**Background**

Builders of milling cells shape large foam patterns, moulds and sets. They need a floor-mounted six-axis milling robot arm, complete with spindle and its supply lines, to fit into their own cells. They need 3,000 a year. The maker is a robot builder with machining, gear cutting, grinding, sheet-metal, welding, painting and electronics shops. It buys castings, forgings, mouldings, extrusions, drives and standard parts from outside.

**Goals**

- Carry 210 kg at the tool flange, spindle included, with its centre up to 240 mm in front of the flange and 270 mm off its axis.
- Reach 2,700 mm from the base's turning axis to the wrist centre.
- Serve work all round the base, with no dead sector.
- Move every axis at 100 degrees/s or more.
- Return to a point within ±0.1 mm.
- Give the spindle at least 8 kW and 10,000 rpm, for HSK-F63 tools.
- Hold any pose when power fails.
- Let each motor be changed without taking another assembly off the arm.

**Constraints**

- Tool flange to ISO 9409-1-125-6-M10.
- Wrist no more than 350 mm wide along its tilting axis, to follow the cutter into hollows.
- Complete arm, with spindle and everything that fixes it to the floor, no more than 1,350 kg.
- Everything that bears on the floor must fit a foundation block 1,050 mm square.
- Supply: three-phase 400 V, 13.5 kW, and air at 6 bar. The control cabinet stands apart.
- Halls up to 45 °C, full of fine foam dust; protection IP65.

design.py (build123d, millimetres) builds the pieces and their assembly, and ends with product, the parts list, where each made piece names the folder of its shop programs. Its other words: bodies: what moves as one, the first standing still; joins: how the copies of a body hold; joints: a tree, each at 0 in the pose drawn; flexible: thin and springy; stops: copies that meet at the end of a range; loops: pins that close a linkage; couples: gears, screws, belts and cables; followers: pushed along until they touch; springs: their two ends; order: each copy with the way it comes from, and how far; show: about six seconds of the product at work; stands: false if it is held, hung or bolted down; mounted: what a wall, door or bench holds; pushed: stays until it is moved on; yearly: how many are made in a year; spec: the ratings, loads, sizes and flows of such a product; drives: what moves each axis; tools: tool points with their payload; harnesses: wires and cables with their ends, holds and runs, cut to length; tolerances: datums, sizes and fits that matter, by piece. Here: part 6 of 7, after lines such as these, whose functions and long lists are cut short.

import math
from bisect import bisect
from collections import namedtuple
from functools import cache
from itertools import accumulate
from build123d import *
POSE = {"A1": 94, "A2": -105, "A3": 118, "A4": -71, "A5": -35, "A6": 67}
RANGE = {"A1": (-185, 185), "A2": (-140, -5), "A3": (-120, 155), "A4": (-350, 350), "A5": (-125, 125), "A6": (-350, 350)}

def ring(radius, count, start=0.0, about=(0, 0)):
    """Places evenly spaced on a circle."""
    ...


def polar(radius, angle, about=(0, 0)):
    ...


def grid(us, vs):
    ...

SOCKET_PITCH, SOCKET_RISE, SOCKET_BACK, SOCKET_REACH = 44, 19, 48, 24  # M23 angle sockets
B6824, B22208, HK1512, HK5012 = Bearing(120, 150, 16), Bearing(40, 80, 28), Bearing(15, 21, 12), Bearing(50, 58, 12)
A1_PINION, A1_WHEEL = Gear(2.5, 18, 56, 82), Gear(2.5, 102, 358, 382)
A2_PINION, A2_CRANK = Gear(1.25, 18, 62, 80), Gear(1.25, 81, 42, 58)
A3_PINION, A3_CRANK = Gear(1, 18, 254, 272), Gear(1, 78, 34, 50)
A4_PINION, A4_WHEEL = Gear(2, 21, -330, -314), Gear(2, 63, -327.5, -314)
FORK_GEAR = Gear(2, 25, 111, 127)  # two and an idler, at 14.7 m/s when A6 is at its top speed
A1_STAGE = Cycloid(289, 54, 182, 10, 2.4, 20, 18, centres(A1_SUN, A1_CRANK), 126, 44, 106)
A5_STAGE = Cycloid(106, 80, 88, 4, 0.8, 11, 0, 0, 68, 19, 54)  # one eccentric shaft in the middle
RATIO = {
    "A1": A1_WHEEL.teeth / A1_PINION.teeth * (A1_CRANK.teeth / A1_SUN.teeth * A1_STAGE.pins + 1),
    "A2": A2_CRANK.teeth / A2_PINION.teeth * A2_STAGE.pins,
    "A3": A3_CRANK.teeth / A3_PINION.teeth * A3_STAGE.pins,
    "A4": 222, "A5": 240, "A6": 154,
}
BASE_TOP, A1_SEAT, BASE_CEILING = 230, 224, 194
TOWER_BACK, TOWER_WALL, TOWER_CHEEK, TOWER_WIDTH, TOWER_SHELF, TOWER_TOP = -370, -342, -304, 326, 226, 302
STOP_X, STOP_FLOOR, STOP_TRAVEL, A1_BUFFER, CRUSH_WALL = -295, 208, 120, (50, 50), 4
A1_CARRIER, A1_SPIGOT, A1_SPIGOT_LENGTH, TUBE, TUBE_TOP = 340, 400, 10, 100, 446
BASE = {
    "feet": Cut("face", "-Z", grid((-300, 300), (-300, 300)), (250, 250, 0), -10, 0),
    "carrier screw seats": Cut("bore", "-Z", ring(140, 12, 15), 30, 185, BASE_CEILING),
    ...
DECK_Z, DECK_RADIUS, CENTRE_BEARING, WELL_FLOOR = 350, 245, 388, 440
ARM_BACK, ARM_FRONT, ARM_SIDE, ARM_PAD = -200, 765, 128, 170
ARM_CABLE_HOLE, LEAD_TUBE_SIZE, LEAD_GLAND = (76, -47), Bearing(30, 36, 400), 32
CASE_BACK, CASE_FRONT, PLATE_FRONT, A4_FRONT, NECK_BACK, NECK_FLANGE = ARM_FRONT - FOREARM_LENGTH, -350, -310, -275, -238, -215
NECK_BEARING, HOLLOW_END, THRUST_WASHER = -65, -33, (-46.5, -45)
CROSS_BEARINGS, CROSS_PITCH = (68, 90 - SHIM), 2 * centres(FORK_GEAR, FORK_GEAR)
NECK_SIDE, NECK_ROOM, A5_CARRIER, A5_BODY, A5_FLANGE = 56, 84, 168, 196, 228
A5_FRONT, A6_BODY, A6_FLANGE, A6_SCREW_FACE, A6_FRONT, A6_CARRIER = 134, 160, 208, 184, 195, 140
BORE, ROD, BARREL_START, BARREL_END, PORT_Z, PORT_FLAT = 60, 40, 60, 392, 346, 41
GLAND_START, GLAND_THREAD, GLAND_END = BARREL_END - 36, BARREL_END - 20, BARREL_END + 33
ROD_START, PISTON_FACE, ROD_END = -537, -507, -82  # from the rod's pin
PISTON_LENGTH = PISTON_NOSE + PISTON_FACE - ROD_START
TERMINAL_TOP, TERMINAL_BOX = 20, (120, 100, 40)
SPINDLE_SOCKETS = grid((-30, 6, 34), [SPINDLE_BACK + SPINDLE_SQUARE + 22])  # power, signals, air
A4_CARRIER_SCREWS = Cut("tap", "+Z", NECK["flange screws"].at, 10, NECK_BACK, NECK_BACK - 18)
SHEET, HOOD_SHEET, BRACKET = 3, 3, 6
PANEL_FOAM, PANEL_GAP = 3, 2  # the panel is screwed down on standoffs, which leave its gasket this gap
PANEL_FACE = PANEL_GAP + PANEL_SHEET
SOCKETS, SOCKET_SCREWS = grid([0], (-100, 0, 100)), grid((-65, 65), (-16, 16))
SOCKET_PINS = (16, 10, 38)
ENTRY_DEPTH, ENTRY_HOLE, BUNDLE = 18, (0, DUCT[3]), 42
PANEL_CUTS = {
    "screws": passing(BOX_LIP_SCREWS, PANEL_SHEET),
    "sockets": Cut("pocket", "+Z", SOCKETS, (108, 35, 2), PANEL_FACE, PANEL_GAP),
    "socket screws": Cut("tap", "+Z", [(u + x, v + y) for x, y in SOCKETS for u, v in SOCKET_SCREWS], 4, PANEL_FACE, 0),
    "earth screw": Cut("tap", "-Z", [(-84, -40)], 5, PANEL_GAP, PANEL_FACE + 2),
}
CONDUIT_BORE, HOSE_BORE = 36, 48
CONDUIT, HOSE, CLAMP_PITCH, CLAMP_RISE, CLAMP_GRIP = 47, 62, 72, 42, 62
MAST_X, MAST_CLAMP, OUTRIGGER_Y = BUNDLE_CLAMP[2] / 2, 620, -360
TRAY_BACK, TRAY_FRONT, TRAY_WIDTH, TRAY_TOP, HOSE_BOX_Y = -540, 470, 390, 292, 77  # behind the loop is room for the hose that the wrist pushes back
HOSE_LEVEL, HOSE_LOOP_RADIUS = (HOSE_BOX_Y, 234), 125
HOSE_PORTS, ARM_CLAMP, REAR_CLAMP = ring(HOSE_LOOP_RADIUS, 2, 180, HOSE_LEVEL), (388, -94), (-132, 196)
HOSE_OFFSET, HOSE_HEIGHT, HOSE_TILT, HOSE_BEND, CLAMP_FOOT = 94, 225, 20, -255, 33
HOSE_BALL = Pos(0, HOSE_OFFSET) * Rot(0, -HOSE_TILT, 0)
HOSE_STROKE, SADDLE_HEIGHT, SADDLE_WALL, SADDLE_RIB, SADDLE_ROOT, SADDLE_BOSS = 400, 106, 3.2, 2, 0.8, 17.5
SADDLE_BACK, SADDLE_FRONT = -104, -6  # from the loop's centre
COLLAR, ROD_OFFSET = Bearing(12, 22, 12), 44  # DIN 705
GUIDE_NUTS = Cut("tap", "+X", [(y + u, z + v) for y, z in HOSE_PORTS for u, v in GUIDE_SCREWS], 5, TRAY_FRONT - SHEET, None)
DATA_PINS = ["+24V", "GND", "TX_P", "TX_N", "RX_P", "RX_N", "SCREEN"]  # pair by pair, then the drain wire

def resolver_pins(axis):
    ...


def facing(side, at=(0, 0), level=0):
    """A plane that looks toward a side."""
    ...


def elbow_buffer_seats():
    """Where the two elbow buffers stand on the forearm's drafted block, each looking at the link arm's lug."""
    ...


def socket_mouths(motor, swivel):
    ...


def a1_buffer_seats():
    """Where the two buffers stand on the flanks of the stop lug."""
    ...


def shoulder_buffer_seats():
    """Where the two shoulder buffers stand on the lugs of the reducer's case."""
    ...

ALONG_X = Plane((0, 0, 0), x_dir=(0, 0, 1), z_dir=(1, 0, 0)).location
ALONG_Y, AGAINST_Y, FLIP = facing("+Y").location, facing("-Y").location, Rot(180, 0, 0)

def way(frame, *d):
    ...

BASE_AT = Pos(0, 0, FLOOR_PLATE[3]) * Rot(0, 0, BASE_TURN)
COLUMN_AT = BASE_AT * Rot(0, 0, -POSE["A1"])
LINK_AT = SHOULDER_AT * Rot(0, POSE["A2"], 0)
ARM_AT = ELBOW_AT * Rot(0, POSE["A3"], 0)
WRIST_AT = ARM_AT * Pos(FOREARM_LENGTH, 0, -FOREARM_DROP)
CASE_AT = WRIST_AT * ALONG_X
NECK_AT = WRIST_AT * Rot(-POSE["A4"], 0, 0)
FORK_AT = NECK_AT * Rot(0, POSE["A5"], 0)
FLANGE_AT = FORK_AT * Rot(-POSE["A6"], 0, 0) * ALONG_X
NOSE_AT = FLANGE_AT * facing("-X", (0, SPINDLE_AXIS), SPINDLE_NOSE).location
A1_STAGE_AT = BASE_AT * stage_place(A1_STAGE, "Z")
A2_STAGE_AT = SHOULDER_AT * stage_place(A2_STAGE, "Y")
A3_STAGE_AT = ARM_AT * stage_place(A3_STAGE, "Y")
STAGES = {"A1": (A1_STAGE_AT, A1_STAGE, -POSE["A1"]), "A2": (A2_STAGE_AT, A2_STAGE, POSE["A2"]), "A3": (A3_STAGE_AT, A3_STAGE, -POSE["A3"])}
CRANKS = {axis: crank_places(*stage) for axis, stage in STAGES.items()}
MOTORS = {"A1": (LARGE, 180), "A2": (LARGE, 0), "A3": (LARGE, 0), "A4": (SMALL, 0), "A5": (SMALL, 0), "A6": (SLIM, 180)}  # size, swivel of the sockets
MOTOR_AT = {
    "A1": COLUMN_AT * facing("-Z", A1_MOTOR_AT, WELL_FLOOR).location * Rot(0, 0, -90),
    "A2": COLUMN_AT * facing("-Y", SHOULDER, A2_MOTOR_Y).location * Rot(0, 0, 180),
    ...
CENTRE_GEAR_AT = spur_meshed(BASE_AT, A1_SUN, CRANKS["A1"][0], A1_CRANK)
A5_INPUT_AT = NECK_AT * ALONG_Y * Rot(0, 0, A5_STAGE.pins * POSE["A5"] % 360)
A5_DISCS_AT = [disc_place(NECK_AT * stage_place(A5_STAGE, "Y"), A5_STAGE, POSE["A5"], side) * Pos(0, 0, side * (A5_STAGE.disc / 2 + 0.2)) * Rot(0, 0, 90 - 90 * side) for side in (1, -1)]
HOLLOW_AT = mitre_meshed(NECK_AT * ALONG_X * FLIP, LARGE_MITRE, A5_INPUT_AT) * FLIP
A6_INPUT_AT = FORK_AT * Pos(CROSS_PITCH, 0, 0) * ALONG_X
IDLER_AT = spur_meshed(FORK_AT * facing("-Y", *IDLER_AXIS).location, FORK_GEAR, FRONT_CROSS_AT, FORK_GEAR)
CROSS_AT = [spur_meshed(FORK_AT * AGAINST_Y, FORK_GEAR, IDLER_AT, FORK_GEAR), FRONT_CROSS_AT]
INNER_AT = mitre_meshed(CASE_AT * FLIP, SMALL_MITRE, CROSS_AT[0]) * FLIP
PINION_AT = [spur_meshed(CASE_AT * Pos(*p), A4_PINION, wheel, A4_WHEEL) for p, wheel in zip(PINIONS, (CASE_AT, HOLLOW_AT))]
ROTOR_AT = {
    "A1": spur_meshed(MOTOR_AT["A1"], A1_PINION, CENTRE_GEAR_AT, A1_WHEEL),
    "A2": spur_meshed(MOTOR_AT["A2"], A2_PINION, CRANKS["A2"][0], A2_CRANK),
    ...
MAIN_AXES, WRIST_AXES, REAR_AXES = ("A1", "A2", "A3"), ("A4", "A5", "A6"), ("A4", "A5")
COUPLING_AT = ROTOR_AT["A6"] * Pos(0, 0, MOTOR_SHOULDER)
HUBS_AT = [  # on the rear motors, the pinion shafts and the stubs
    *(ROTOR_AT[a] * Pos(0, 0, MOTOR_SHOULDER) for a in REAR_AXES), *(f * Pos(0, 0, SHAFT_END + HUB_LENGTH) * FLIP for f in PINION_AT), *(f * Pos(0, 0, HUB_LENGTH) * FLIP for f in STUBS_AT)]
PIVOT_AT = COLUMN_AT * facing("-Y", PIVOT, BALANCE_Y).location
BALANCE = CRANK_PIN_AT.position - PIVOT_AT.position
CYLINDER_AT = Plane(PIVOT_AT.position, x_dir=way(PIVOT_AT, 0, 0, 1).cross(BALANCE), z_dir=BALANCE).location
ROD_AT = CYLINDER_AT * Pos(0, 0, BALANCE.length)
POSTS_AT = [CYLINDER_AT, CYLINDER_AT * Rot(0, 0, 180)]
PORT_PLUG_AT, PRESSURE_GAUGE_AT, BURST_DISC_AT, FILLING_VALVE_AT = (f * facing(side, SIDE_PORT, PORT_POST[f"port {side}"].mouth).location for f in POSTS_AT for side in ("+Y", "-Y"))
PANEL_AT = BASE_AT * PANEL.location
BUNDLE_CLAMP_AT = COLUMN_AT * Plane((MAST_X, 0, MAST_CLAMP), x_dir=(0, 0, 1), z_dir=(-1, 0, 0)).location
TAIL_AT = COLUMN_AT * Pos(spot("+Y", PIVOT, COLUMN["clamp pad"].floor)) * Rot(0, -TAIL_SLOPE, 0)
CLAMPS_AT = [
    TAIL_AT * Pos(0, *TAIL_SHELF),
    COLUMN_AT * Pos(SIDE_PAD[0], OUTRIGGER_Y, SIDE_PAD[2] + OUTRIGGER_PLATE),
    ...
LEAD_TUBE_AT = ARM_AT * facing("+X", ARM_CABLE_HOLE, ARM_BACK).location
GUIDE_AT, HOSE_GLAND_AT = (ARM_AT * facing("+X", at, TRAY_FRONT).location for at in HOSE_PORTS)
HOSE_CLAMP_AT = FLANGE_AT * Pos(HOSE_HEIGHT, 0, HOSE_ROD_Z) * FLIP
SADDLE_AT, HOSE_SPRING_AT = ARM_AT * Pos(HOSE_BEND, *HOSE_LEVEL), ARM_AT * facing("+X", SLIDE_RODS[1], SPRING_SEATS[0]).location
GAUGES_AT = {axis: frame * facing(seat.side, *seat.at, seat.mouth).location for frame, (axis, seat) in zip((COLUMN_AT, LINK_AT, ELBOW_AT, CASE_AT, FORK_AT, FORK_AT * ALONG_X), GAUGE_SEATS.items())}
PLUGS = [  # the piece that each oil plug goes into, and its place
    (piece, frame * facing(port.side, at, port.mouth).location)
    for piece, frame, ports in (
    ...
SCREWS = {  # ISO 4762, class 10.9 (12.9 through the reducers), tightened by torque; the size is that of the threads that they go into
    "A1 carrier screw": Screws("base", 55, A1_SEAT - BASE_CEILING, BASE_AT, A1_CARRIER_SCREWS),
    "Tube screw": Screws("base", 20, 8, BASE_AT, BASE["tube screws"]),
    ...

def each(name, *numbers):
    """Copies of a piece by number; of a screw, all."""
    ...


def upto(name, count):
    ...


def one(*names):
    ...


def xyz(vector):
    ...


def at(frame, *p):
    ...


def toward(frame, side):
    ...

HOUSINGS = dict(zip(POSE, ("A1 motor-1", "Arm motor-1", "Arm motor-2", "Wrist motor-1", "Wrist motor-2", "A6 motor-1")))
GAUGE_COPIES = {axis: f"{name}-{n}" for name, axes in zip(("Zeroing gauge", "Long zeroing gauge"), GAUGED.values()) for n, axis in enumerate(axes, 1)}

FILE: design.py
def motor_part(axis, part):
    if axis == "A6" and part != "motor O-ring":
        return f"A6 {part}-1"
    return f"{'Large' if axis in MAIN_AXES else 'Small'} {part}-{list(POSE).index(axis) % 3 + 1}"


def motor_fixed(*axes):
    return [copy for a in axes for copy in (HOUSINGS[a], *(motor_part(a, part) for part in ("stator", "brake", "resolver", "motor O-ring")))]


def reducer_parts(axis):
    parts = one(f"{axis} reducer case", f"{axis} reducer carrier", f"{axis} main bearing")
    if axis in WRIST_AXES:
        return parts + one(f"{axis} reducer input") + upto("A5 disc", 2) * (axis == "A5")
    return [*parts, f"{axis} main bearing-2", *upto(f"{axis} crankshaft", 3), *one(f"{axis} first disc", f"{axis} second disc"), *["A1 centre gear-1"] * (axis == "A1")]


def bearing(name, n):
    return [f"{name} bearing inner-{n}", f"{name} bearing outer-{n}"]


def plugs_in(*pieces):
    return {f"Oil plug-{n}": frame for n, (piece, frame) in enumerate(PLUGS, 1) if piece in pieces}


BODIES = {
    "base": ["Base-1"],
    "trailing stop": ["Trailing stop-1"],
    "column": [*one("Column", "Tube seal", "Centre gear bearing outer", "A1 reducer case", "A2 reducer carrier", "Pivot pin", "Pivot cap", "Pivot screw", "Eye bearing inner", "Cable mast", "Outrigger", "Tail bracket", "A1 case O-ring"),
               *upto("A1 main bearing", 2), *motor_fixed("A1", "A2"), *upto("Conduit clamp", 2), *each("Clamp nut", 5, 6, 7, 8), "Bundle clamp-1", *upto("Mast nut", 2), *plugs_in("A1", "column"), "A2 carrier O-ring-1", *upto("A1 buffer", 2)],
    "link": [*one("Link arm", "A2 reducer case", "A3 reducer case", "Crank pin"), *upto("A2 main bearing", 2), *upto("A3 main bearing", 2),
             *upto("Stop buffer", 2), *upto("Crank pin screw", 3), "Eye bearing inner-2", *each("Conduit clamp", 3, 4), *plugs_in("A2", "A3"), *upto("Eye spacer", 2)],
    "arm": [*one("Forearm", "A3 reducer carrier", "Elbow seal", "Gear case", "Bearing plate", "A4 reducer case", "A4 main bearing", "Hollow shaft bearing outer"),
            *one("Hose tray", "Hose hood", "Hose guide", "Hose gland"), *motor_fixed("A3", *WRIST_AXES), *each("Stop buffer", 3, 4), *each("Conduit clamp", 5, 6), *upto("Pinion bearing outer", 4),
            *one("Case dowel", "Diamond pin"), *upto("Pinion seal", 2), *upto("Clamp nut", 4), *one("Lead tube", "Cable gland", "Guard ring"), *upto("Shaft guide", 2), *upto("Shaft rest", 2),
            *one("A3 carrier O-ring", "Hollow shaft shim"), *plugs_in("gear case"), *upto("Clinch nut", 14), *upto("Wave spring", 2),
            *upto("Slide rod", 2), *upto("Stop collar", 2), *each("Set screw", 10, 11), "Hose spring-1"],
    "hose slider": ["Hose saddle-1"],
    "neck": [*one("Wrist neck", "A4 reducer carrier", "A5 reducer carrier", "Support bearing", "Support seal"), "Hollow shaft bearing outer-2", *one("Neck O-ring", "A5 carrier O-ring"), *upto("Carrier dowel", 2),
             "Diamond pin-2", *upto("Neck washer", 12), *plugs_in("neck")],
    "fork": [*one("Wrist fork", "A5 reducer case", "A5 main bearing", "A6 reducer case", "A6 main bearing", "Round cover", "Oval cover", "Bearing retainer"),
             *upto("Cross shaft bearing outer", 4), *plugs_in("fork"), *one("Round cover O-ring", "A6 case O-ring", "Cover gasket", "Support sleeve", "Sleeve O-ring", "Idler pin"), *upto("Cross shaft shim", 2)],
    "flange": [*one("Tool flange", "A6 reducer carrier", "Flange dowel", "Spindle adapter", "Holder ring", "Hose rod", "Hose clamp", "Cross clamp", "Spindle plate", "Spindle motor", "Fan cowl"),
               *upto("Mount dowel", 2), *each("Diamond pin", 3, 4)],
    "cutter": one("Spindle shaft", "Tool holder", "Foam cutter"),
    "cylinder": [*one("Cylinder barrel", "Cylinder eye", "Eye bearing outer", "Pressure gauge", "Filling valve", "Burst disc", "Port plug", "Rod gland", "Bore seal", "Back-up ring", "Rod seal", "Rod wiper", "Eye circlip"),
                 *upto("Port post", 2), *upto("Accumulator", 2)],
    "rod": [*one("Piston rod", "Piston", "Rod eye", "Piston seal", "Piston O-ring", "Guide strip"), "Eye bearing outer-2", "Eye circlip-2"],
    "A1 centre gear": one("A1 centre gear", "Centre gear bearing inner"),
    **{f"{a} rotor": [motor_part(a, "rotor"), f"{a} pinion-1", f"Pinion set screw-{n}"] for n, a in enumerate(MAIN_AXES, 1)},
    **{f"{a} crankshaft {n}": each(f"{a} crankshaft", n) for a in MAIN_AXES for n in (1, 2, 3)},
    **{f"{a} {which} disc": one(f"{a} {which} disc") for a in MAIN_AXES for which in ("first", "second")},
    **{f"{a} rotor": [motor_part(a, "rotor"), f"{a} pinion shaft-1", f"Drive shaft-{n}", f"Shaft key-{n + 4}", *["Pinion spacer-1"] * (n == 1),
                      *(copy for name in ("Shaft stub", "Shaft key", "Coupling spider", "Pinion bearing inner") for copy in each(name, 2 * n - 1, 2 * n)),
                      *(copy for name in ("Jaw hub", "Set screw") for copy in each(name, n, n + 2, 2 * n + 3, 2 * n + 4))] for n, a in enumerate(REAR_AXES, 1)},
    "A6 rotor": [*one("A6 rotor", "Coupling", "Inner shaft", "Mitre key", "Small mitre gear"), "Set screw-9", "Shaft key-7"],
    "A4 input": one("A4 reducer input", "A4 wheel"),
    "hollow shaft": [*one("Hollow shaft", "A5 wheel", "Needle bearing", "Large mitre gear"), *upto("Hollow shaft key", 2), *upto("Hollow shaft bearing inner", 2)],
    "A5 input": ["A5 reducer input-1", "Large mitre gear-2"],
    **{f"A5 disc {n}": each("A5 disc", n) for n in (1, 2)},
    **{f"cross shaft {n}": [f"Cross shaft-{n}", f"Fork gear-{n}", f"Gear key-{n}", f"Mitre key-{n + 1}", f"Small mitre gear-{n + 1}", *each("Cross shaft bearing inner", 2 * n - 1, 2 * n)] for n in (1, 2)},
    "idler": ["Idler gear-1", "Needle bearing-2"],
    "A6 input": ["A6 reducer input-1", "Small mitre gear-4"],
}
for screw_name, screw_set in SCREWS.items():
    BODIES[screw_set.body] += each(screw_name)
for gauged, body in zip(POSE, ("column", "link", "link", "arm", "fork", "fork")):
    BODIES[body].append(GAUGE_COPIES[gauged])

PRESSED = {  # a piece, and what is pressed onto or into it; gears sit tight only to run true, and their keys carry the torque
    "Connector box-1": upto("Standoff", 6) + upto("Panel standoff", 6),
    "Hose tray-1": upto("Clinch nut", 14),
    "Base-1": upto("Cover dowel", 2),
    "Column-1": one("Tube seal", "Pivot pin"),
    "A1 centre gear-1": one("Centre gear bearing inner"),
    **{motor_part(a, "rotor"): one(f"{a} pinion") for a in MAIN_AXES},
    "Forearm-1": ["Elbow seal-1", *upto("Shaft rest", 2)],
    "Gear case-1": [*one("Case dowel", "Diamond pin"), *upto("Pinion seal", 2)],
    **{f"Shaft stub-{n}": each("Shaft key", n) for n in (1, 2, 3, 4)},
    "A4 pinion shaft-1": ["Shaft key-5", "Pinion bearing inner-2"],
    "A5 pinion shaft-1": ["Shaft key-6", "Pinion bearing inner-4"],
    "Inner shaft-1": ["Shaft key-7", "Mitre key-1"],
    "Hollow shaft-1": [*one("A5 wheel", "Needle bearing"), *upto("Hollow shaft key", 2), *upto("Hollow shaft bearing inner", 2)],
    **{f"Cross shaft-{n}": BODIES[f"cross shaft {n}"][1:] for n in (1, 2)},
    "A4 reducer input-1": one("A4 wheel"),
    "A5 reducer carrier-1": upto("Carrier dowel", 2),
    "Wrist neck-1": [*one("Support bearing", "Support seal"), "Hollow shaft bearing outer-2", "Diamond pin-2"],
    "Bearing plate-1": ["Hollow shaft bearing outer-1"],
    "Wrist fork-1": [*each("Cross shaft bearing outer", 3, 4), *one("Support sleeve", "Idler pin")],
    "Idler gear-1": ["Needle bearing-2"],
    "Tool flange-1": ["Flange dowel-1"],
    "Spindle adapter-1": ["Mount dowel-1", "Diamond pin-3"],
    "Spindle plate-1": ["Mount dowel-2", "Diamond pin-4"],
    "Spindle shaft-1": ["Tool holder-1"],  # the spindle's sprung drawbar pulls the taper in, and air frees it
    "Tool holder-1": ["Foam cutter-1"],  # the nut closes the collet on the shank
    "Cylinder eye-1": ["Eye bearing outer-1"],
    "Rod eye-1": ["Eye bearing outer-2"],
    "Crank pin-1": ["Eye bearing inner-2"],
}
RETAINED = {  # what keeps the gears of a shaft in their place
    "A4 input": ["A4 circlip-1"],
    "hollow shaft": [*one("Thrust washer", "Mitre washer"), *each("A5 circlip", 1, 2)],
    "A5 input": ["A5 circlip-3", *upto("Mitre shim", 2)],
    "A6 rotor": one("Thrust bearing", "Small mitre circlip"),
    **{f"cross shaft {n}": [f"Small mitre circlip-{n + 1}", f"Fork gear circlip-{n}"] for n in (1, 2)},
    "A6 input": ["Small mitre circlip-4"],
}
for body, retainers in RETAINED.items():
    BODIES[body] += retainers
# Every screw and set screw, and the threads of piston, rod eye and gland, go in with threadlocker, which is not listed
JOINS = [
    *([copy, holder, "press"] for holder, copies in PRESSED.items() for copy in copies),
    *([side, "Connector box-1", "weld"] for side in upto("Box side", 2)),
    *([copy, "Cylinder barrel-1", "weld"] for copy in ("Cylinder eye-1", *upto("Port post", 2))),
    ["Holder ring-1", "Spindle adapter-1", "clamp"],
    ["Cross clamp-1", "Hose rod-1", "clamp"],
    ["Guard ring-1", "A4 reducer case-1", "press"],
    *([f"Cable hood-{n}", f"Panel socket-{n}", "snap"] for n in (1, 2, 3)),
    ["Large mitre gear-1", "Hollow shaft-1", "glue"], ["Small mitre gear-1", "Inner shaft-1", "glue"],  # no press reaches into the neck: they slide onto their keys with retaining compound
    ["Large mitre gear-2", "A5 reducer input-1", "glue"],  # likewise, once its mesh is set
    ["Small mitre gear-4", "A6 reducer input-1", "glue"],  # likewise, as a press would push through the reducer's bearings
    ["Pinion bearing inner-1", "A4 pinion shaft-1", "glue"], ["Pinion bearing inner-3", "A5 pinion shaft-1", "glue"],  # bearing compound keeps these rings from creeping
    ["Lead tube-1", "Forearm-1", "glue"],
    *([f"Shaft stub-{n}", f"Drive shaft-{(n + 1) // 2}", "weld"] for n in (1, 2, 3, 4)),  # then straightened and balanced
    *([copy, "Bearing plate-1", "glue"] for copy in one("Gear case", "A4 reducer case")),  # flange sealant: it only seals, and the gear case screws hold
]


def hinge(name, on, moves, frame, side="+Z"):
    joint = {"name": name, "type": "hinge", "on": on, "moves": moves, "at": at(frame), "axis": toward(frame, side)}
    if name in WRIST_AXES:  # the wrist reaches its ends with the hose drawn out
        joint["after"] = {"hose slider": HOSE_STROKE}
    return {**joint, "range": [limit - POSE[name] for limit in RANGE[name]]} if name in RANGE else joint


def spins(name, on, frame, level=0):
    return hinge(name, on, name, frame * Pos(0, 0, level))


def geared(follows, drive, ratio, follower, driver, unit=False):
    return {"follows": follows, "drive": drive, "ratio": ratio, "between": [follower, driver], **({"unit": True} if unit else {})}


CARRIERS = {"A1": "base", "A2": "column", "A3": "arm"}
STROKE = [round(stop - BALANCE.length - ROD_START, 2) for stop in (BARREL_START, GLAND_START - PISTON_LENGTH)]
JOINTS = [
    hinge("A1", "base", "column", A1_STAGE_AT, "-Z"),
    hinge("A2", "column", "link", A2_STAGE_AT),
    hinge("A3", "link", "arm", A3_STAGE_AT),
    hinge("A4", "arm", "neck", WRIST_AT * Pos(A4_FRONT, 0, 0), "-X"),
    hinge("A5", "neck", "fork", NECK_AT, "+Y"),
    hinge("A6", "fork", "flange", FORK_AT * Pos(A6_FRONT, 0, 0), "-X"),
    hinge("spindle", "flange", "cutter", NOSE_AT),
    {"name": "trailing stop", "type": "slide", "on": "base", "moves": "trailing stop", "at": at(BASE_AT, STOP_X, 0, STOP_FLOOR), "axis": toward(BASE_AT, "+Y"), "range": [-STOP_TRAVEL, STOP_TRAVEL]},
    spins("cylinder", "column", PIVOT_AT),
    {"name": "hose slider", "type": "slide", "on": "arm", "moves": "hose slider", "at": at(SADDLE_AT, (SADDLE_BACK + SADDLE_FRONT) / 2, 0, ROD_OFFSET), "axis": toward(ARM_AT, "+X"), "range": [0, HOSE_STROKE]},
    {"name": "rod", "type": "slide", "on": "cylinder", "moves": "rod", "at": at(CYLINDER_AT, 0, 0, BARREL_END), "axis": toward(CYLINDER_AT, "+Z"), "range": STROKE},
    spins("A1 centre gear", "column", CENTRE_GEAR_AT, CENTRE_BEARING + B6824.width / 2),
    *(spins(f"{a} rotor", "column" if a in ("A1", "A2") else "arm", ROTOR_AT[a]) for a in POSE),
    *(spins(f"{a} crankshaft {n + 1}", CARRIERS[a], frame) for a in MAIN_AXES for n, frame in enumerate(CRANKS[a])),
    *(spins(f"{a} {which} disc", f"{a} crankshaft 1", CRANKS[a][0] * Pos(side * STAGES[a][1].throw, 0, side * 10)) for a in MAIN_AXES for which, side in (("first", 1), ("second", -1))),
    spins("A4 input", "arm", CASE_AT, A4_FRONT),
    spins("hollow shaft", "neck", HOLLOW_AT, NECK_BEARING),
    spins("A5 input", "neck", A5_INPUT_AT, NECK_SIDE),
    *(spins(f"A5 disc {n}", "A5 input", frame) for n, frame in enumerate(A5_DISCS_AT, 1)),
    *(spins(f"cross shaft {n + 1}", "fork", frame, CROSS_BEARINGS[1]) for n, frame in enumerate(CROSS_AT)),
    spins("idler", "fork", IDLER_AT, (FORK_GEAR.start + FORK_GEAR.end) / 2),
    spins("A6 input", "fork", A6_INPUT_AT, 50),
]
A1_STEP, WRIST_STEP = A1_WHEEL.teeth / A1_PINION.teeth, A4_WHEEL.teeth / A4_PINION.teeth
# Each wrist train is listed with its own axis. The A5 motor also turns with A4, and the A6 motor with A4 and A5, which the controller makes up for
COUPLES = [
    *(geared(f"{a} first disc", a, sense * STAGES[a][1].pins, f"{a} first disc-1", f"{a} reducer {output}-1", True) for a, sense, output in zip(MAIN_AXES, (1, -1, 1), ("case", "case", "carrier"))),
    *(geared(f"{a} crankshaft {n}", f"{a} first disc", -1, f"{a} crankshaft-{n}", f"{a} first disc-1", True) for a in MAIN_AXES for n in (1, 2, 3)),
    *(geared(f"{a} {which} disc", f"{a} crankshaft 1", -1, f"{a} {which} disc-1", f"{a} crankshaft-1", True) for a in MAIN_AXES for which in ("first", "second")),
    geared("A1 centre gear", "A1 crankshaft 1", -RATIO["A1"] / A1_STEP / A1_STAGE.pins, "A1 centre gear-1", "A1 crankshaft-1", True),
    geared("A1 rotor", "A1 centre gear", A1_STEP, "A1 pinion-1", "A1 centre gear-1"),
    geared("A2 rotor", "A2 crankshaft 1", A2_CRANK.teeth / A2_PINION.teeth, "A2 pinion-1", "A2 crankshaft-1"),
    geared("A3 rotor", "A3 crankshaft 1", A3_CRANK.teeth / A3_PINION.teeth, "A3 pinion-1", "A3 crankshaft-1"),
    geared("A4 input", "A4", RATIO["A4"] / WRIST_STEP, "A4 reducer input-1", "A4 reducer carrier-1", True),
    geared("A4 rotor", "A4 input", -WRIST_STEP, "A4 pinion shaft-1", "A4 wheel-1"),
    geared("A5 disc 1", "A5", -A5_STAGE.pins, "A5 disc-1", "A5 reducer case-1", True),
    geared("A5 input", "A5 disc 1", -1, "A5 reducer input-1", "A5 disc-1", True),
    geared("A5 disc 2", "A5 input", -1, "A5 disc-2", "A5 reducer input-1", True),
    geared("hollow shaft", "A5 input", 1, "Large mitre gear-1", "Large mitre gear-2"),
    geared("A5 rotor", "hollow shaft", -WRIST_STEP, "A5 pinion shaft-1", "A5 wheel-1"),
    geared("A6 input", "A6", RATIO["A6"], "A6 reducer input-1", "A6 reducer carrier-1", True),
    geared("cross shaft 2", "A6 input", -1, "Small mitre gear-3", "Small mitre gear-4"),
    geared("idler", "cross shaft 2", -1, "Idler gear-1", "Fork gear-2"),
    geared("cross shaft 1", "idler", -1, "Fork gear-1", "Idler gear-1"),
    geared("A6 rotor", "cross shaft 1", 1, "Small mitre gear-1", "Small mitre gear-2"),
]


# ---------------------------------------------------------------- order of assembly
def put(copies, frame=None, side="+Z", travel=0):
    step = {"put": [copies] if isinstance(copies, str) else copies}
    return {**step, "from": toward(frame, side), "travel": travel} if travel else step


def put_along(copy, frame, *moves):
    return {"put": [copy], "path": [xyz(way(frame, *move)) for move in moves]}


def fasten(name, travel=0):
    s = SCREWS[name]
    return put(each(name), s.frame, s.holes.side, travel or s.length + 40)


def built(name, steps, frame, side, travel):
    """A group that is built aside, and the step that puts it in."""
    return [{"group": name, "steps": steps}, put("@" + name, frame, side, travel)]


def coupled(n):
    return [put(f"Jaw hub-{n}", HUBS_AT[n - 1], "+Z", 60), put(f"Set screw-{n}", HUBS_AT[n - 1], "-X", 20)]


def plugged(piece):
    return [put(copy, frame, "+Z", 90) for copy, frame in plugs_in(piece).items()]


def pinioned(axis):
    return [put(f"{axis} pinion-1", ROTOR_AT[axis], "+Z", 50), put(f"Pinion set screw-{MAIN_AXES.index(axis) + 1}", ROTOR_AT[axis], "-X", 20)]


def fit_gauge(axis):
    return put(GAUGE_COPIES[axis], GAUGES_AT[axis], "+Z", 60)


def fit_reducer(axis, frame, side, travel, *fittings):
    """The gauge of A4 follows later, through the guard ring."""
    return built(f"{axis} reducer", [put(reducer_parts(axis)), *[fit_gauge(axis)] * (axis != "A4"), *plugged(axis), *fittings], frame, side, travel)


def fit_motor(axis, travel, *on_shaft):
    *unit, seal = motor_fixed(axis)
    return built(f"{axis} motor", [put([*unit, motor_part(axis, "rotor")]), put(seal, MOTOR_AT[axis], "+Z", 60), *on_shaft], MOTOR_AT[axis], "-Z", travel)


def fit_cross_shaft(n, *round_bearings):
    """It is built complete on the bench, and its mitre gear passes through the seat."""
    frame = CROSS_AT[n - 1]
    return built(f"cross shaft {n}", [
        put(f"Cross shaft-{n}"), put(bearing("Cross shaft", 2 * n - 1), frame, "-Z", 80), put(bearing("Cross shaft", 2 * n), frame, "+Z", 60),
        *(put(copy, frame, "-Z", 100) for copy in round_bearings), put([f"Mitre key-{n + 1}", f"Gear key-{n}"], frame, "+X", 40),
        put(f"Small mitre gear-{n + 1}", frame, "-Z", 30), put(f"Small mitre circlip-{n + 1}", frame, "-Z", 20),
    ], frame, "+Z", 120)


def into_neck(copy, along):
    """Through the seat of the A5 reducer, then back along the neck."""
    return put_along(copy, NECK_AT, (along, 0, 0), (0, 180, 0))


TURNTABLE = [
    put("Column-1"), put("Tube seal-1", BASE_AT, "-Z", 90), put("Pivot pin-1", PIVOT_AT, "+Z", 180),
    *fit_reducer("A1", BASE_AT, "-Z", 80, put(bearing("Centre gear", 1), BASE_AT, "+Z", 40), put("A1 case O-ring-1", BASE_AT, "+Z", 70), put("Tube O-ring-1", BASE_AT, "-Z", 30)), fasten("A1 long screw"), fasten("A1 short screw"),
    *(put(f"A1 buffer-{n}", COLUMN_AT * seat.location, "+Z", 30) for n, seat in enumerate(a1_buffer_seats(), 1)),
    put("Base-1", BASE_AT, "-Z", 120), fasten("A1 carrier screw", 270), put("Cable tube-1", BASE_AT, "-Z", 470), fasten("Tube screw", 230),
    put("Cable pan-1", BASE_AT, "-Z", 40), fasten("Pan screw"),
]
CONNECTOR_BOX = [
    put("Connector box-1"), *(put_along(copy, PANEL_AT, (0, 0, -8), (0, 300, 0)) for copy in upto("Panel standoff", 6)),
    put("Box side-1", BASE_AT, "+Y", 30), put("Box side-2", BASE_AT, "-Y", 30), put(upto("Standoff", 6), BASE_AT, "+X", 30),
    put("Cable entry-1", BASE_AT, "+X", 30), fasten("Entry screw", 300),
]
LINK_ARM = [
    put("Link arm-1"), *fit_reducer("A2", LINK_AT, "+Y", 120, put("A2 carrier O-ring-1", LINK_AT, "+Y", 20)), fasten("A2 case screw"),
    *fit_reducer("A3", LINK_AT, "+Y", 320, put("A3 carrier O-ring-1", LINK_AT, "+Y", 20)), fasten("A3 case screw", 280),
    *(put(f"Stop buffer-{n + 1}", LINK_AT * seat.location, "+Z", 60) for n, seat in enumerate(shoulder_buffer_seats())),
]
FOREARM_SET = [
    put("Forearm-1"), put("Elbow seal-1", ARM_AT, "-Y", 100), *(put(f"Stop buffer-{n + 3}", ARM_AT * seat.location, "+Z", 60) for n, seat in enumerate(elbow_buffer_seats())),
    put(upto("Shaft rest", 2), ARM_AT, "-X", 100), put("Lead tube-1", ARM_AT, "-X", 420),
]
HOLLOW = [
    put("Hollow shaft-1"), put("Thrust washer-1", HOLLOW_AT, "+Z", 30), put("Needle bearing-1", HOLLOW_AT, "+Z", 30),
    put(bearing("Hollow shaft", 2), HOLLOW_AT, "+Z", 60), put("Hollow shaft key-2", HOLLOW_AT, "+X", 30),
]
PLATE = [
    put("Bearing plate-1"), put("Hollow shaft shim-1", CASE_AT, "+Z", 50), put(bearing("Pinion", 2), CASE_AT, "-Z", 30), put("A4 pinion shaft-1", CASE_AT, "+Z", 190),
    put("Pinion spacer-1", CASE_AT, "-Z", 140), *built("A5 pinion", [put("A5 pinion shaft-1"), put(bearing("Pinion", 4), CASE_AT, "+Z", 30)], CASE_AT, "-Z", 60),
]
GEAR_CASE_SET = [put("Gear case-1"), put(upto("Pinion seal", 2), CASE_AT, "+Z", 100), put(upto("Wave spring", 2), CASE_AT, "+Z", 100), put(one("Case dowel", "Diamond pin"), CASE_AT, "+Z", 30), *plugged("gear case")]
# Each mitre is marked with its mounting distance. The two in the neck are tried dry against a gauge in the A5 reducer's seat, which gives the mitre washer
# and the hollow shaft shim before anything is glued or the bearing plate goes on. The backlash is then set at their mates, from outside.
WRIST = [
    put("Wrist neck-1"), put("Diamond pin-2", NECK_AT, "-X", 30), put("Support bearing-1", NECK_AT, "-Y", 70), put("Support seal-1", NECK_AT, "-Y", 70),
    *built("hollow shaft", HOLLOW, CASE_AT, "-Z", 230), into_neck("Large mitre gear-1", 36), into_neck("A5 circlip-2", 36),
    put("Inner shaft-1", CASE_AT, "-Z", 380), into_neck("Mitre washer-1", 30), into_neck("Thrust bearing-1", 30),
    {"put": ["Mitre key-1"], "path": [xyz(way(INNER_AT, 5, 0, 0)), xyz(way(NECK_AT, 25, 0, 0)), xyz(way(NECK_AT, 0, 160, 0))]},
    into_neck("Small mitre gear-1", 24), into_neck("Small mitre circlip-1", 16),
    *fit_reducer("A4", CASE_AT, "-Z", 200, put("A4 wheel-1", CASE_AT, "-Z", 30), put("A4 circlip-1", CASE_AT, "-Z", 20), put("Neck O-ring-1", CASE_AT, "+Z", 20)),
    *(put_along(f"{name}-{n}", NECK_AT * ALONG_X, (0, 0, 45), (*p, 0)) for name in ("Neck washer", "Neck screw") for n, p in enumerate(A4_CARRIER_SCREWS.at, 1)), *plugged("neck"),
    put(bearing("Hollow shaft", 1), CASE_AT, "-Z", 90), put("Hollow shaft key-1", HOLLOW_AT, "+X", 30), *built("bearing plate", PLATE, CASE_AT, "-Z", 120),
    put("A5 wheel-1", CASE_AT, "-Z", 140), put("A5 circlip-1", CASE_AT, "-Z", 140),
    put(bearing("Pinion", 1), CASE_AT, "-Z", 80), put(bearing("Pinion", 3), CASE_AT, "-Z", 80),
    put("Shaft key-7", INNER_AT, "+X", 20), *built("gear case", GEAR_CASE_SET, CASE_AT, "-Z", 160), fasten("Gear case screw"),
    *(step for n, frame in enumerate(PINION_AT) for step in (put(f"Shaft key-{n + 5}", frame, "+X", 20), *coupled(n + 3))),
    *fit_motor("A6", 160, put("Coupling-1", COUPLING_AT, "+Z", 60), put("Set screw-9", COUPLING_AT, "-X", 20)), fasten("A6 motor screw", 280),
    put(upto("Shaft guide", 2), CASE_AT, "-Z", 260), fasten("Shaft guide screw", 280),
    *(step for n, frame in enumerate(PINION_AT, 1) for step in built(f"drive shaft {n}", [
        put(f"Drive shaft-{n}"), put(f"Shaft stub-{2 * n - 1}", frame, "-Z", 40), put(f"Shaft stub-{2 * n}", frame, "+Z", 40), put(each("Shaft key", 2 * n - 1, 2 * n), frame, "+X", 30),
        *(step for k in (2 * n - 1, 2 * n) for step in (*coupled(k + 4), put(f"Coupling spider-{k}", HUBS_AT[k + 3], "+Z", 20))),
    ], frame, "-Z", 960)),
]
HAND = [
    put_along("Guard ring-1", NECK_AT, (130, 0, 0), (0, 25, 0), (260, 0, 0)),
    fit_gauge("A4"), put("Wrist fork-1", FORK_AT, "+X", 260),
    # The A5 mesh is tried without the dowels, and with the gear dry on its key: the reducer lifts off again, and shims change from one side of the gear to the other.
    *fit_reducer("A5", NECK_AT, "+Y", 120, *(put(copy, NECK_AT, "-Y", 40) for copy in ("Mitre shim-1", "Large mitre gear-2", "Mitre shim-2")),
                 put(["A5 circlip-3", "A5 carrier O-ring-1", *upto("Carrier dowel", 2)], NECK_AT, "-Y", 40)),
    fasten("A5 carrier screw"), *fit_cross_shaft(1, *one("Support sleeve", "Sleeve O-ring")), fasten("A5 case screw"), *fit_cross_shaft(2),
    *fit_reducer("A6", FORK_AT, "+X", 80, put("Small mitre gear-4", FORK_AT, "-X", 30), put(["Small mitre circlip-4", "A6 case O-ring-1"], FORK_AT, "-X", 60)), fasten("A6 case screw"),
    # Both A6 pairs are now in mesh. Their backlash is read at the cross shafts' bare ends, and a trial takes only the retainer's two screws.
    put(upto("Cross shaft shim", 2), FORK_AT, "-Y", 40), put("Bearing retainer-1", FORK_AT, "-Y", 40), fasten("Retainer screw"),
    put("Fork gear-1", FORK_AT, "-Y", 40), put("Fork gear-2", FORK_AT, "-Y", 40), put(upto("Fork gear circlip", 2), FORK_AT, "-Y", 20),
    *built("idler", [put("Idler gear-1"), put("Needle bearing-2", FORK_AT, "-Y", 30), put("Idler pin-1", FORK_AT, "-Y", 60)], FORK_AT, "-Y", 60),
    put("Cover gasket-1", FORK_AT, "-Y", 50), put("Oval cover-1", FORK_AT, "-Y", 50), fasten("Oval cover screw"),
    put("Round cover O-ring-1", FORK_AT, "+Y", 30), put("Round cover-1", FORK_AT, "+Y", 40), fasten("Round cover screw"),
    put("Tool flange-1", FLANGE_AT, "+Z", 30), fasten("Flange screw"), *plugged("fork"),
]
PISTON_SET = [
    put("Piston-1"), put("Piston O-ring-1", ROD_AT, "+Z", 20), put("Piston seal-1", ROD_AT, "+Z", 40), put("Guide strip-1", ROD_AT, "-Z", 30), put("Piston rod-1", ROD_AT, "+Z", 50),
]
GLAND_SET = [put("Rod gland-1"), put("Back-up ring-1", ROD_AT, "-Z", 20), put("Bore seal-1", ROD_AT, "-Z", 20), put("Rod seal-1", ROD_AT, "+Z", 30), put("Rod wiper-1", ROD_AT, "+Z", 20)]
COUNTERBALANCE = [
    put("Cylinder barrel-1"), put("Cylinder eye-1", ROD_AT, "-Z", 30), *(put(f"Port post-{n + 1}", frame, "+X", 30) for n, frame in enumerate(POSTS_AT)),
    *built("piston", PISTON_SET, ROD_AT, "+Z", 340), *built("gland", GLAND_SET, ROD_AT, "+Z", 260), put("Rod eye-1", ROD_AT, "+Z", 40),
    put(bearing("Eye", 1), PIVOT_AT, "+Z", 80), put(bearing("Eye", 2), PIVOT_AT, "+Z", 80), put(upto("Eye circlip", 2), PIVOT_AT, "+Z", 80),
    put("Eye spacer-1", PIVOT_AT, "+Z", 80), put("Eye spacer-2", PIVOT_AT, "-Z", 80), put(upto("Accumulator", 2), ROD_AT, "-Z", 30),
    *(put(copy, frame, "+Z", 60) for copy, frame in zip(one("Pressure gauge", "Filling valve", "Burst disc", "Port plug"), (PRESSURE_GAUGE_AT, FILLING_VALVE_AT, BURST_DISC_AT, PORT_PLUG_AT))),
]
HOSE_SLIDE = [
    put("Hose saddle-1"), put(upto("Slide rod", 2), ARM_AT, "+X", 200), put("Hose spring-1", ARM_AT, "+X", 760),
    put("Stop collar-1", ARM_AT, "-X", 200), put("Stop collar-2", ARM_AT, "+X", 360), put(each("Set screw", 10, 11), ARM_AT, "+Z", 30),
]
HOSE_TRAY = [
    put("Hose tray-1"), *(put_along(f"Clinch nut-{n}", ARM_AT, (-8, 0, 0) if n <= len(GUIDE_NUTS.at) else (0, 0, -8), (0, TRAY_WIDTH, 0)) for n in range(1, 15)),
    put(one("Hose guide", "Hose gland"), ARM_AT, "+X", 30), fasten("Guide screw"),
    *built("hose slide", HOSE_SLIDE, ARM_AT, "-Y", 320), fasten("Rear rod screw"), fasten("Front rod screw"),
    put(each("Conduit clamp", 5, 6), ARM_AT, "-Z", 30), fasten("Arm clamp screw"), put(upto("Clamp nut", 4), ARM_AT, "+Z", 150),
]
ADAPTER_SET = [
    put("Spindle adapter-1"), put("Holder ring-1", FLANGE_AT, "-Z", 40), fasten("Holder screw"), put("Hose rod-1", FLANGE_AT, "+X", 60), fasten("Rod screw", 160),
    *built("hose holder", [put("Cross clamp-1"), put("Hose clamp-1", HOSE_CLAMP_AT, "+Y", 30), fasten("Hose clamp screw")], FLANGE_AT, "+X", 150),
]
SPINDLE_SET = [
    put(one("Spindle motor", "Fan cowl", "Spindle shaft")),
    *built("spindle plate", [put("Spindle plate-1"), put(["Mount dowel-2", "Diamond pin-4"], FLANGE_AT, "+Z", 30)], FLANGE_AT, "-Z", 30), fasten("Spindle screw"),
]
# After the last step the reducers, gear case and fork are filled with oil and the counterbalance is charged; the oil is not drawn
ORDER = [
    put(upto("Floor plate", 4)), *built("turntable", TURNTABLE, BASE_AT, "+Z", 60),
    put(upto("Foot washer", 8), BASE_AT, "+Z", 60), put(upto("Foot bolt", 8), BASE_AT, "+Z", 100), put(upto("Floor anchor", 8), BASE_AT, "+Z", 60),
    put("Trailing stop-1", BASE_AT, "+Z", 150), put("Stop cover-1", BASE_AT, "+Z", 40), fasten("Stop cover screw"), put(upto("Cover dowel", 2), BASE_AT, "+Z", 60),
    *built("connector box", CONNECTOR_BOX, BASE_AT, "-X", 80), fasten("Box screw", 300), fasten("Earth screw", 300),
    put("Resolver board-1", BASE_AT, "-X", 300), fasten("Board screw", 300),
    *built("cable mast", [put("Cable mast-1"), put("Bundle clamp-1", BUNDLE_CLAMP_AT, "+Z", 30), fasten("Mast clamp screw"), put(upto("Mast nut", 2), COLUMN_AT, "+X", 70)], BASE_AT, "+Z", 460),
    fasten("Mast screw", 460), put([*plugs_in("column")], BASE_AT, "+Z", 460),
    *fit_motor("A1", 540, *pinioned("A1")), fasten("A1 motor screw", 460),
    *built("link arm", LINK_ARM, COLUMN_AT, "-Y", 500), fasten("A2 carrier screw", 240),
    *fit_motor("A2", 240, *pinioned("A2")), fasten("A2 motor screw", 300),
    *built("forearm", FOREARM_SET, ARM_AT, "+Y", 300), fasten("A3 carrier screw", 260),
    # The drive shafts go in with the wrist, and their rear hubs ride up the funnels of the rests, in sight through the motors' seats. The A3 pinion follows them.
    *built("wrist", WRIST, ARM_AT, "+X", 960), fasten("Wrist screw"), put("Cable gland-1", ARM_AT, "-X", 60),
    *fit_motor("A3", 320, *pinioned("A3")), fasten("A3 motor screw", 300), *HAND,
    *fit_motor("A4", 120, *coupled(1)), *fit_motor("A5", 120, *coupled(2)), fasten("Rear motor screw", 280),
    {"group": "counterbalance", "steps": COUNTERBALANCE}, {**put("@counterbalance", PIVOT_AT, "+Z", 220), "turn": {"at": at(PIVOT_AT), "axis": toward(PIVOT_AT, "+Z"), "angle": -11.5}},
    put("Pivot cap-1", PIVOT_AT, "+Z", 40), put("Pivot screw-1", PIVOT_AT, "+Z", 60),
    put("Crank pin-1", PIVOT_AT, "+Z", 220), put(upto("Crank pin screw", 3), PIVOT_AT, "+Z", 100),
    *built("tail bracket", [put("Tail bracket-1"), put("Conduit clamp-1", TAIL_AT, "+Z", 60), fasten("Tail clamp screw"), put(each("Clamp nut", 7, 8), TAIL_AT, "-Z", 30)], TAIL_AT, "+Y", 100),
    fasten("Tail bracket screw"),
    *built("outrigger", [put("Outrigger-1"), put("Conduit clamp-2", BASE_AT, "+Z", 60), fasten("Outrigger clamp screw"), put(each("Clamp nut", 5, 6), BASE_AT, "-Z", 30)], COLUMN_AT, "-Y", 100), fasten("Outrigger screw"),
    put(each("Conduit clamp", 3, 4), LINK_AT, "-Y", 60), fasten("Link clamp screw"),
    *built("hose tray", HOSE_TRAY, ARM_AT, "+Z", 200), fasten("Tray screw", 160),
    put("Flange dowel-1", FLANGE_AT, "+Z", 30), *built("adapter", ADAPTER_SET, FLANGE_AT, "+Z", 60), fasten("Adapter screw"),
    put(["Mount dowel-1", "Diamond pin-3"], FLANGE_AT, "+Z", 30), *built("spindle", SPINDLE_SET, FLANGE_AT, "+Z", 60), fasten("Plate screw", 220),
    *built("tool", [put("Tool holder-1"), put("Foam cutter-1", NOSE_AT, "+Z", 70)], NOSE_AT, "+Z", 50),
    put("Hose hood-1", ARM_AT, "+Z", 160), fasten("Hood screw"),
    put("Panel gasket-1", PANEL_AT, "+Z", 60), *built("socket panel", [put("Socket panel-1"), put(upto("Panel socket", 3), PANEL_AT, "+Z", 40), fasten("Socket screw"), fasten("Panel earth screw")], PANEL_AT, "+Z", 60), fasten("Panel screw"),
    put(upto("Cable hood", 3), PANEL_AT, "+Z", 40),
]


# ---------------------------------------------------------------- wiring
# The controller stands in a cabinet of its own; its three cables are plugged into the connector box, and drawn as far as the floor.
#   Six inverters, 3 x 400 V: 17 A (42 A peak) for each of A1 to A3, 8.6 A (18 A) for A4 and A5, 6.9 A (15 A) for A6, never all at once: motor socket, three screened phases a motor.
#   Protective earth: the motor socket's frame has the leading contact, and a terminal each for the six motors, the base and the panel; the spindle's is on that of the tool socket.
#   Brake output, 24 V 6 A: 1.1 A or 0.7 A a brake, two leads beside its motor's phases. The cabinet's stop buttons, and its axis limits for A1 to A3, cut inverters and brakes.
#   Logic supply, 24 V 0.4 A, and RS-422: data socket, to the resolver board, which feeds and reads each resolver and winding sensor by a cable of its own.
#   Screens: those of the phases are gathered and clamped all round, in the M23 plugs and on the sockets' frames. Those of the resolver and data cables end by their drain wires
#   on a pin of their own, which the board's plated holes and steel standoffs bond to the earthed box.
#   Spindle inverter, 3 x 380 V 18 A; 24 V 1 A for its fan and sensors; air at 6 bar for the tool change: tool socket, through the hose outfit.
MOTOR_PINS = (1, 2, 6, 3, 4, 5)  # phases, earth, brake


def on(frame, *points):
    return [at(frame, *p) for p in points]


def plug(copy, kind, frame, **more):
    return {"on": copy, "by": kind, "at": at(frame), "out": toward(frame, "+Z"), "row": toward(frame, "+X"), **more}


def inline(kind, frame, mate):
    return {"by": kind, "body": "arm", "at": at(frame), "out": toward(frame, "+Z"), "row": toward(frame, "+X"), "mates": mate, "fitted_in_place": True}


def panel_end(n, amps):
    return plug("Socket panel-1", f"heavy-duty {SOCKET_PINS[n - 1]}", PANEL_AT * Pos(*SOCKETS[n - 1], PANEL_FACE - 20) * FLIP, drawn=f"Panel socket-{n}", fitted_in_place=True, amps=amps, keyed="coding pins")


def held(copy, frame, side, *p):
    return {"by": copy, "at": at(frame, *p), "along": toward(frame, side)}


def clamped(name, *sides):
    """One bore of each conduit clamp in turn."""
    return {f"{name} {n}": held(f"Conduit clamp-{n}", frame, "+X", 0, side * CLAMP_PITCH / 2, CLAMP_RISE) for n, (frame, side) in enumerate(zip(CLAMPS_AT, sides), 1)}


def conduit(*via, bore=CONDUIT_BORE):
    return {"via": list(via), "cover": f"conduit {bore}"}


def cable(kind, start, end, cores):
    return {"kind": kind[0], "d": kind[1], "from": start, "to": end, "cores": [[net, str(a), str(b), colour, amps] for net, a, b, colour, amps in cores]}


def phases(motor, start, end, pins):
    """Each phase is a thin screened cable of its own, which bears over twice the twist of a cable that holds them all."""
    size, amps, _ = POWER[motor]
    return [cable(PHASE_CABLES[size], start, end, [(f"{motor}_{net}", a, b, colour, amps)]) for net, a, b, colour in zip("UVW", pins, MOTOR_PINS, ("black", "brown", "grey"))]


def earth_and_brake(motor, start, end, pins):
    size, _, brake = POWER[motor]
    leads = [("PE", size, "green-yellow", 0), (f"{motor}_BRAKE_P", 0.75, "red", brake), (f"{motor}_BRAKE_N", 0.75, "blue", brake)]
    return [[net, f"{start}.{a}", f"{end}.{b}", f"{mm2} mm2 flex 600 V {colour}", amps] for (net, mm2, colour, amps), a, b in zip(leads, pins[3:], MOTOR_PINS[3:])]


def branch(*via):
    """A motor's six power leads go to their plug in a braid."""
    return {"via": list(via), "cover": "braid"} if "power" in via[0] + via[-1] else list(via)


def straight_cable(kind, start, end, nets, amps, skip=(0, 0)):
    """Its cores take the pins in turn, after those that are skipped at each end."""
    cores = [(net, skip[0] + n, skip[1] + n, *(("bare", 0) if net == "SCREEN" else (CORE_COLOURS[n - 1], amps))) for n, net in enumerate(nets, 1)]
    return cable(kind, start, end, cores)


POWER = {**dict.fromkeys(MAIN_AXES, (4, 17, 1.1)), **dict.fromkeys(REAR_AXES, (1.5, 8.6, 0.7)), "A6": (1.5, 6.9, 0.7), "SPINDLE": (4, 18, 0)}  # mm2, amps of motor and brake
FEEDS = [(axis, "motor socket", f"{axis} power", [5 * n + 1, 5 * n + 2, 5 * n + 3, f"PE{n + 1}", 5 * n + 4, 5 * n + 5]) for n, axis in enumerate(POSE)]
A6_FEED, SPINDLE_FEED = ("A6", "power plug", "power", MOTOR_PINS), ("SPINDLE", "tool socket", "power", (1, 2, 3, "PE"))
CORE_COLOURS = ("white", "brown", "green", "yellow", "grey", "pink", "blue", "red")  # DIN 47100
MOTOR_PLUGS = {"power": "M23 6", "resolver": "M23 12"}
RESOLVER_CABLE, DATA_CABLE, SIGNAL_CABLE = ("4x2x0.14 screened twisted-pair robot cable", 6), ("3x2x0.25 screened twisted-pair cable", 6.5), ("4x0.5 screened robot cable", 6.2)  # and across
PHASE_CABLES = {4: ("1x4 PTFE screened robot cable", 6.2), 1.5: ("1x1.5 screened robot cable", 4.7)}  # in PTFE, 4 mm2 bear 18 A in the full bundle
MOTOR_ENDS = {
    f"{axis} {name}": plug(HOUSINGS[axis], kind, MOTOR_AT[axis] * mouth.location, fitted_in_place=True, keyed="by its length, and a sleeve that names the axis")
    for axis in POSE for (name, kind), mouth in zip(MOTOR_PLUGS.items(), socket_mouths(*MOTORS[axis]))
}
# The A6 motor goes into the forearm with short leads on. A cord draws them through the lead tube, and they part behind it, so that the wrist comes off alone
A6_PARTING = {name: ARM_AT * facing("-X", p, ARM_BACK - 180).location for name, p in zip(MOTOR_PLUGS, ring(16, 2, 270, ARM_CABLE_HOLE))}
A6_LEADS = {
    "name": "A6 leads",
    "after": "Cable gland-1",
    "ends": {
        **{name: {**MOTOR_ENDS[f"A6 {name}"], "after": "@A6 motor"} for name in MOTOR_PLUGS},
        **{f"{name} plug": inline(kind, A6_PARTING[name] * FLIP, f"Robot cable set.A6 {name}") for name, kind in MOTOR_PLUGS.items()},
    },
    "holds": {"gland": held("Cable gland-1", LEAD_TUBE_AT, "+Z", 0, 0, -8)},
    "runs": [
        *(branch("gland", 700, *on(LEAD_TUBE_AT, (0, side, 100), (0, side, LEAD_TUBE_SIZE.width)), name) for name, side in zip(MOTOR_PLUGS, (-5, 7))),
        *(branch(f"{name} plug", 112, "gland") for name in MOTOR_PLUGS),
    ],
    "wires": earth_and_brake(*A6_FEED),
    "cables": [
        *phases(*A6_FEED),
        straight_cable(RESOLVER_CABLE, "resolver plug", "resolver", resolver_pins(6), 0.05),
    ],
}
SPINDLE_MOUTHS = [FLANGE_AT * facing("+X", p, TERMINAL_TOP + SOCKET_RISE).location for p in SPINDLE_SOCKETS]

HOSE_LOOP = [(*polar(HOSE_LOOP_RADIUS, angle, (HOSE_BEND, HOSE_BOX_Y)), HOSE_PORTS[0][1]) for angle in range(90, 271, 30)]
HOSE_OUTFIT = {  # the spindle's lines: they pass A1 in the robot's bundle, and go on from the mast in a conduit of their own
    "ends": {"tool socket": panel_end(1, 40), **{name: plug("Spindle motor-1", kind, mouth) for name, kind, mouth in zip(("power", "signals", "air"), ("M23 6", "M17 8", "fitting"), SPINDLE_MOUTHS)}},
    "holds": {
        **clamped("hose clamp", 1, -1, 1, 1, 1),
        "gland": held("Hose gland-1", HOSE_GLAND_AT, "+Z", 0, 0, 15),
        "holder": held("Hose clamp-1", HOSE_CLAMP_AT * HOSE_BALL, "+Z", 0, 0, 0),
    },
    "runs": [
        {"via": ["tool socket", 265, "duct"], "cover": "ties"},
        conduit("mast", 600, *on(COLUMN_AT, (-90, 45, 738), (-250, 125, 680)), "hose clamp 1"),
        conduit("hose clamp 1", 1150, *on(COLUMN_AT, (-550, 90, 470), (-570, -90, 425), (-460, -290, 420), (-220, -390, 465)), "hose clamp 2"),
        conduit("hose clamp 2", 760, *on(COLUMN_AT, (260, -460, 520), (340, -460, 720)), "hose clamp 3"),
        conduit("hose clamp 3", 506, "hose clamp 4"),
        conduit("hose clamp 4", 1085, *on(LINK_AT, (1105, -400, -60), (1175, -370, -330)), "hose clamp 5"),
        {"via": ["hose clamp 5", 800, *on(ARM_AT, (430, 130, 120), (520, 230, 20), (660, 230, 90)), "gland"], "cover": "grey spiral"},
        # The wear rings on this free span ride with the hose and on no link; they are left off
        conduit("gland", 2880, *on(ARM_AT, (200, *HOSE_PORTS[1]), (0, *HOSE_PORTS[1]), *HOSE_LOOP, (0, *HOSE_PORTS[0]), (TRAY_FRONT + 15, *HOSE_PORTS[0]), (700, 0, 170), (920, 45, 130), (1170, 45, 150)), "holder", bore=HOSE_BORE),
        *(branch("holder", length, name) for name, length in (("power", 285), ("signals", 310), ("air", 365))),
    ],
    "wires": earth_and_brake(*SPINDLE_FEED),
    "cables": [
        *phases(*SPINDLE_FEED),
        straight_cable(SIGNAL_CABLE, "tool socket", "signals", ("TOOL_24V", "TOOL_0V", "TOOL_HELD", "TOOL_OUT"), 1, (4, 0)),
        straight_cable(SIGNAL_CABLE, "tool socket", "signals", ("SPINDLE_HOT", "SPINDLE_FAN", "SPEED_A", "SPEED_B"), 1, (8, 4)),
        {"kind": "PU hose 6x4", "d": 6, "from": "tool socket", "to": "air"},
    ],
}
ROBOT_CABLES = {
    "name": "Robot cable set",
    "after": "@tool",
    "ends": {
        "motor socket": panel_end(3, 40),
        "earth": {"on": "Earth screw-1", "by": "ring M8", "at": at(BASE_AT, TOWER_BACK - SHEET, *BASE["earth screw"].at[0]), "out": toward(BASE_AT, "-Z"), "row": toward(BASE_AT, "-X")},
        "panel earth": {"on": "Panel earth screw-1", "by": "ring M5", "at": at(PANEL_AT, *PANEL_CUTS["earth screw"].at[0], PANEL_GAP), "out": toward(PANEL_AT, "+X"), "row": toward(PANEL_AT, "-Z")},
        **{f"{axis} board": {"board": "Resolver board-1", "ref": f"J{n}", "keyed": "a sleeve that names the axis"} for n, axis in enumerate(POSE, 3)},
        **{name: end for name, end in MOTOR_ENDS.items() if not name.startswith("A6")},
        **{f"A6 {name}": inline(kind, A6_PARTING[name], f"A6 leads.{name} plug") for name, kind in MOTOR_PLUGS.items()},
        **HOSE_OUTFIT["ends"],
    },
    "holds": {
        "duct": held("Cable entry-1", BASE_AT, "+X", TOWER_BACK + ENTRY_DEPTH / 2, *ENTRY_HOLE), "mast": held("Bundle clamp-1", COLUMN_AT, "+Z", 0, 0, MAST_CLAMP),
        **clamped("clamp", -1, 1, -1, -1, -1, -1), **HOSE_OUTFIT["holds"],
    },
    "runs": [
        {"via": ["motor socket", 265, "duct"], "cover": "ties"},
        ["motor socket", 245, "earth"],
        ["motor socket", 260, "panel earth"],
        *([f"{axis} board", length, "duct"] for axis, length in zip(POSE, (215, 235, 225, 195, 170, 180))),
        # One bundle in a wrap-round sleeve dips to the pan and rises on the axis of A1. Its upright 0.53 m take the 185 degrees, 350 a metre; its leads are torsion cables for 360, none over 6.2 across
        {"via": ["duct", 900, *on(BASE_AT, (-130, 0, 45), (0, 0, BASE_CEILING), (0, 0, TUBE_TOP)), "mast"], "cover": "sleeve"},
        branch("mast", 345, *on(COLUMN_AT, (-20, 80, 725), (-110, 135, 765)), "A1 power"),
        ["mast", 300, *on(COLUMN_AT, (-5, 75, 710), (-80, 125, 755)), "A1 resolver"],
        branch("mast", 410, *on(COLUMN_AT, (25, 55, 715), (80, 98, 695), (160, 128, 670)), "A2 power"),
        ["mast", 415, *on(COLUMN_AT, (30, 45, 720), (80, 100, 715), (160, 128, 700)), "A2 resolver"],
        conduit("mast", 580, *on(COLUMN_AT, (-100, 5, 738), (-262, 55, 682)), "clamp 1"),
        conduit("clamp 1", 950, *on(COLUMN_AT, (-500, 35, 485), (-505, -90, 425), (-410, -230, 410), (-220, -315, 460)), "clamp 2"),
        conduit("clamp 2", 800, *on(COLUMN_AT, (300, -370, 500), (420, -385, 700)), "clamp 3"),
        conduit("clamp 3", 506, "clamp 4"),
        conduit("clamp 4", 1210, *on(LINK_AT, (1035, -400, -110), (1095, -350, -300)), "clamp 5"),
        conduit("clamp 5", 700, *on(ARM_AT, (330, 100, 132), (200, 160, 130)), "clamp 6"),
        *(branch("clamp 6", length, f"{axis} {name}") for (axis, name), length in zip(grid(("A3", "A4", "A5"), ("power", "resolver")), (290, 225, 230, 210, 375, 330))),
        *(branch("clamp 6", length, *on(ARM_AT, (-480, 185, 40)), f"A6 {name}") for name, length in zip(MOTOR_PLUGS, (560, 535))),
        *HOSE_OUTFIT["runs"],
    ],
    "wires": [
        ["PE", "motor socket.PE7", "earth.1", "6 mm2 green-yellow"], ["PE", "motor socket.PE8", "panel earth.1", "4 mm2 green-yellow"],
        *(lead for feed in FEEDS for lead in earth_and_brake(*feed)), *HOSE_OUTFIT["wires"],
    ],
    "cables": [
        *(phase for feed in FEEDS for phase in phases(*feed)),
        *(straight_cable(RESOLVER_CABLE, f"{axis} board", f"{axis} resolver", resolver_pins(n), 0.05) for n, axis in enumerate(POSE, 1)),
        *HOSE_OUTFIT["cables"],
    ],
}
DATA_LINK = {
    "name": "Data link",
    "after": "@tool",
    "ends": {"data socket": panel_end(2, 10), "board": {"board": "Resolver board-1", "ref": "J1"}},
    "runs": [["data socket", 225, "board"]],
    "cables": [straight_cable(DATA_CABLE, "data socket", "board", DATA_PINS, 0.4)],
}
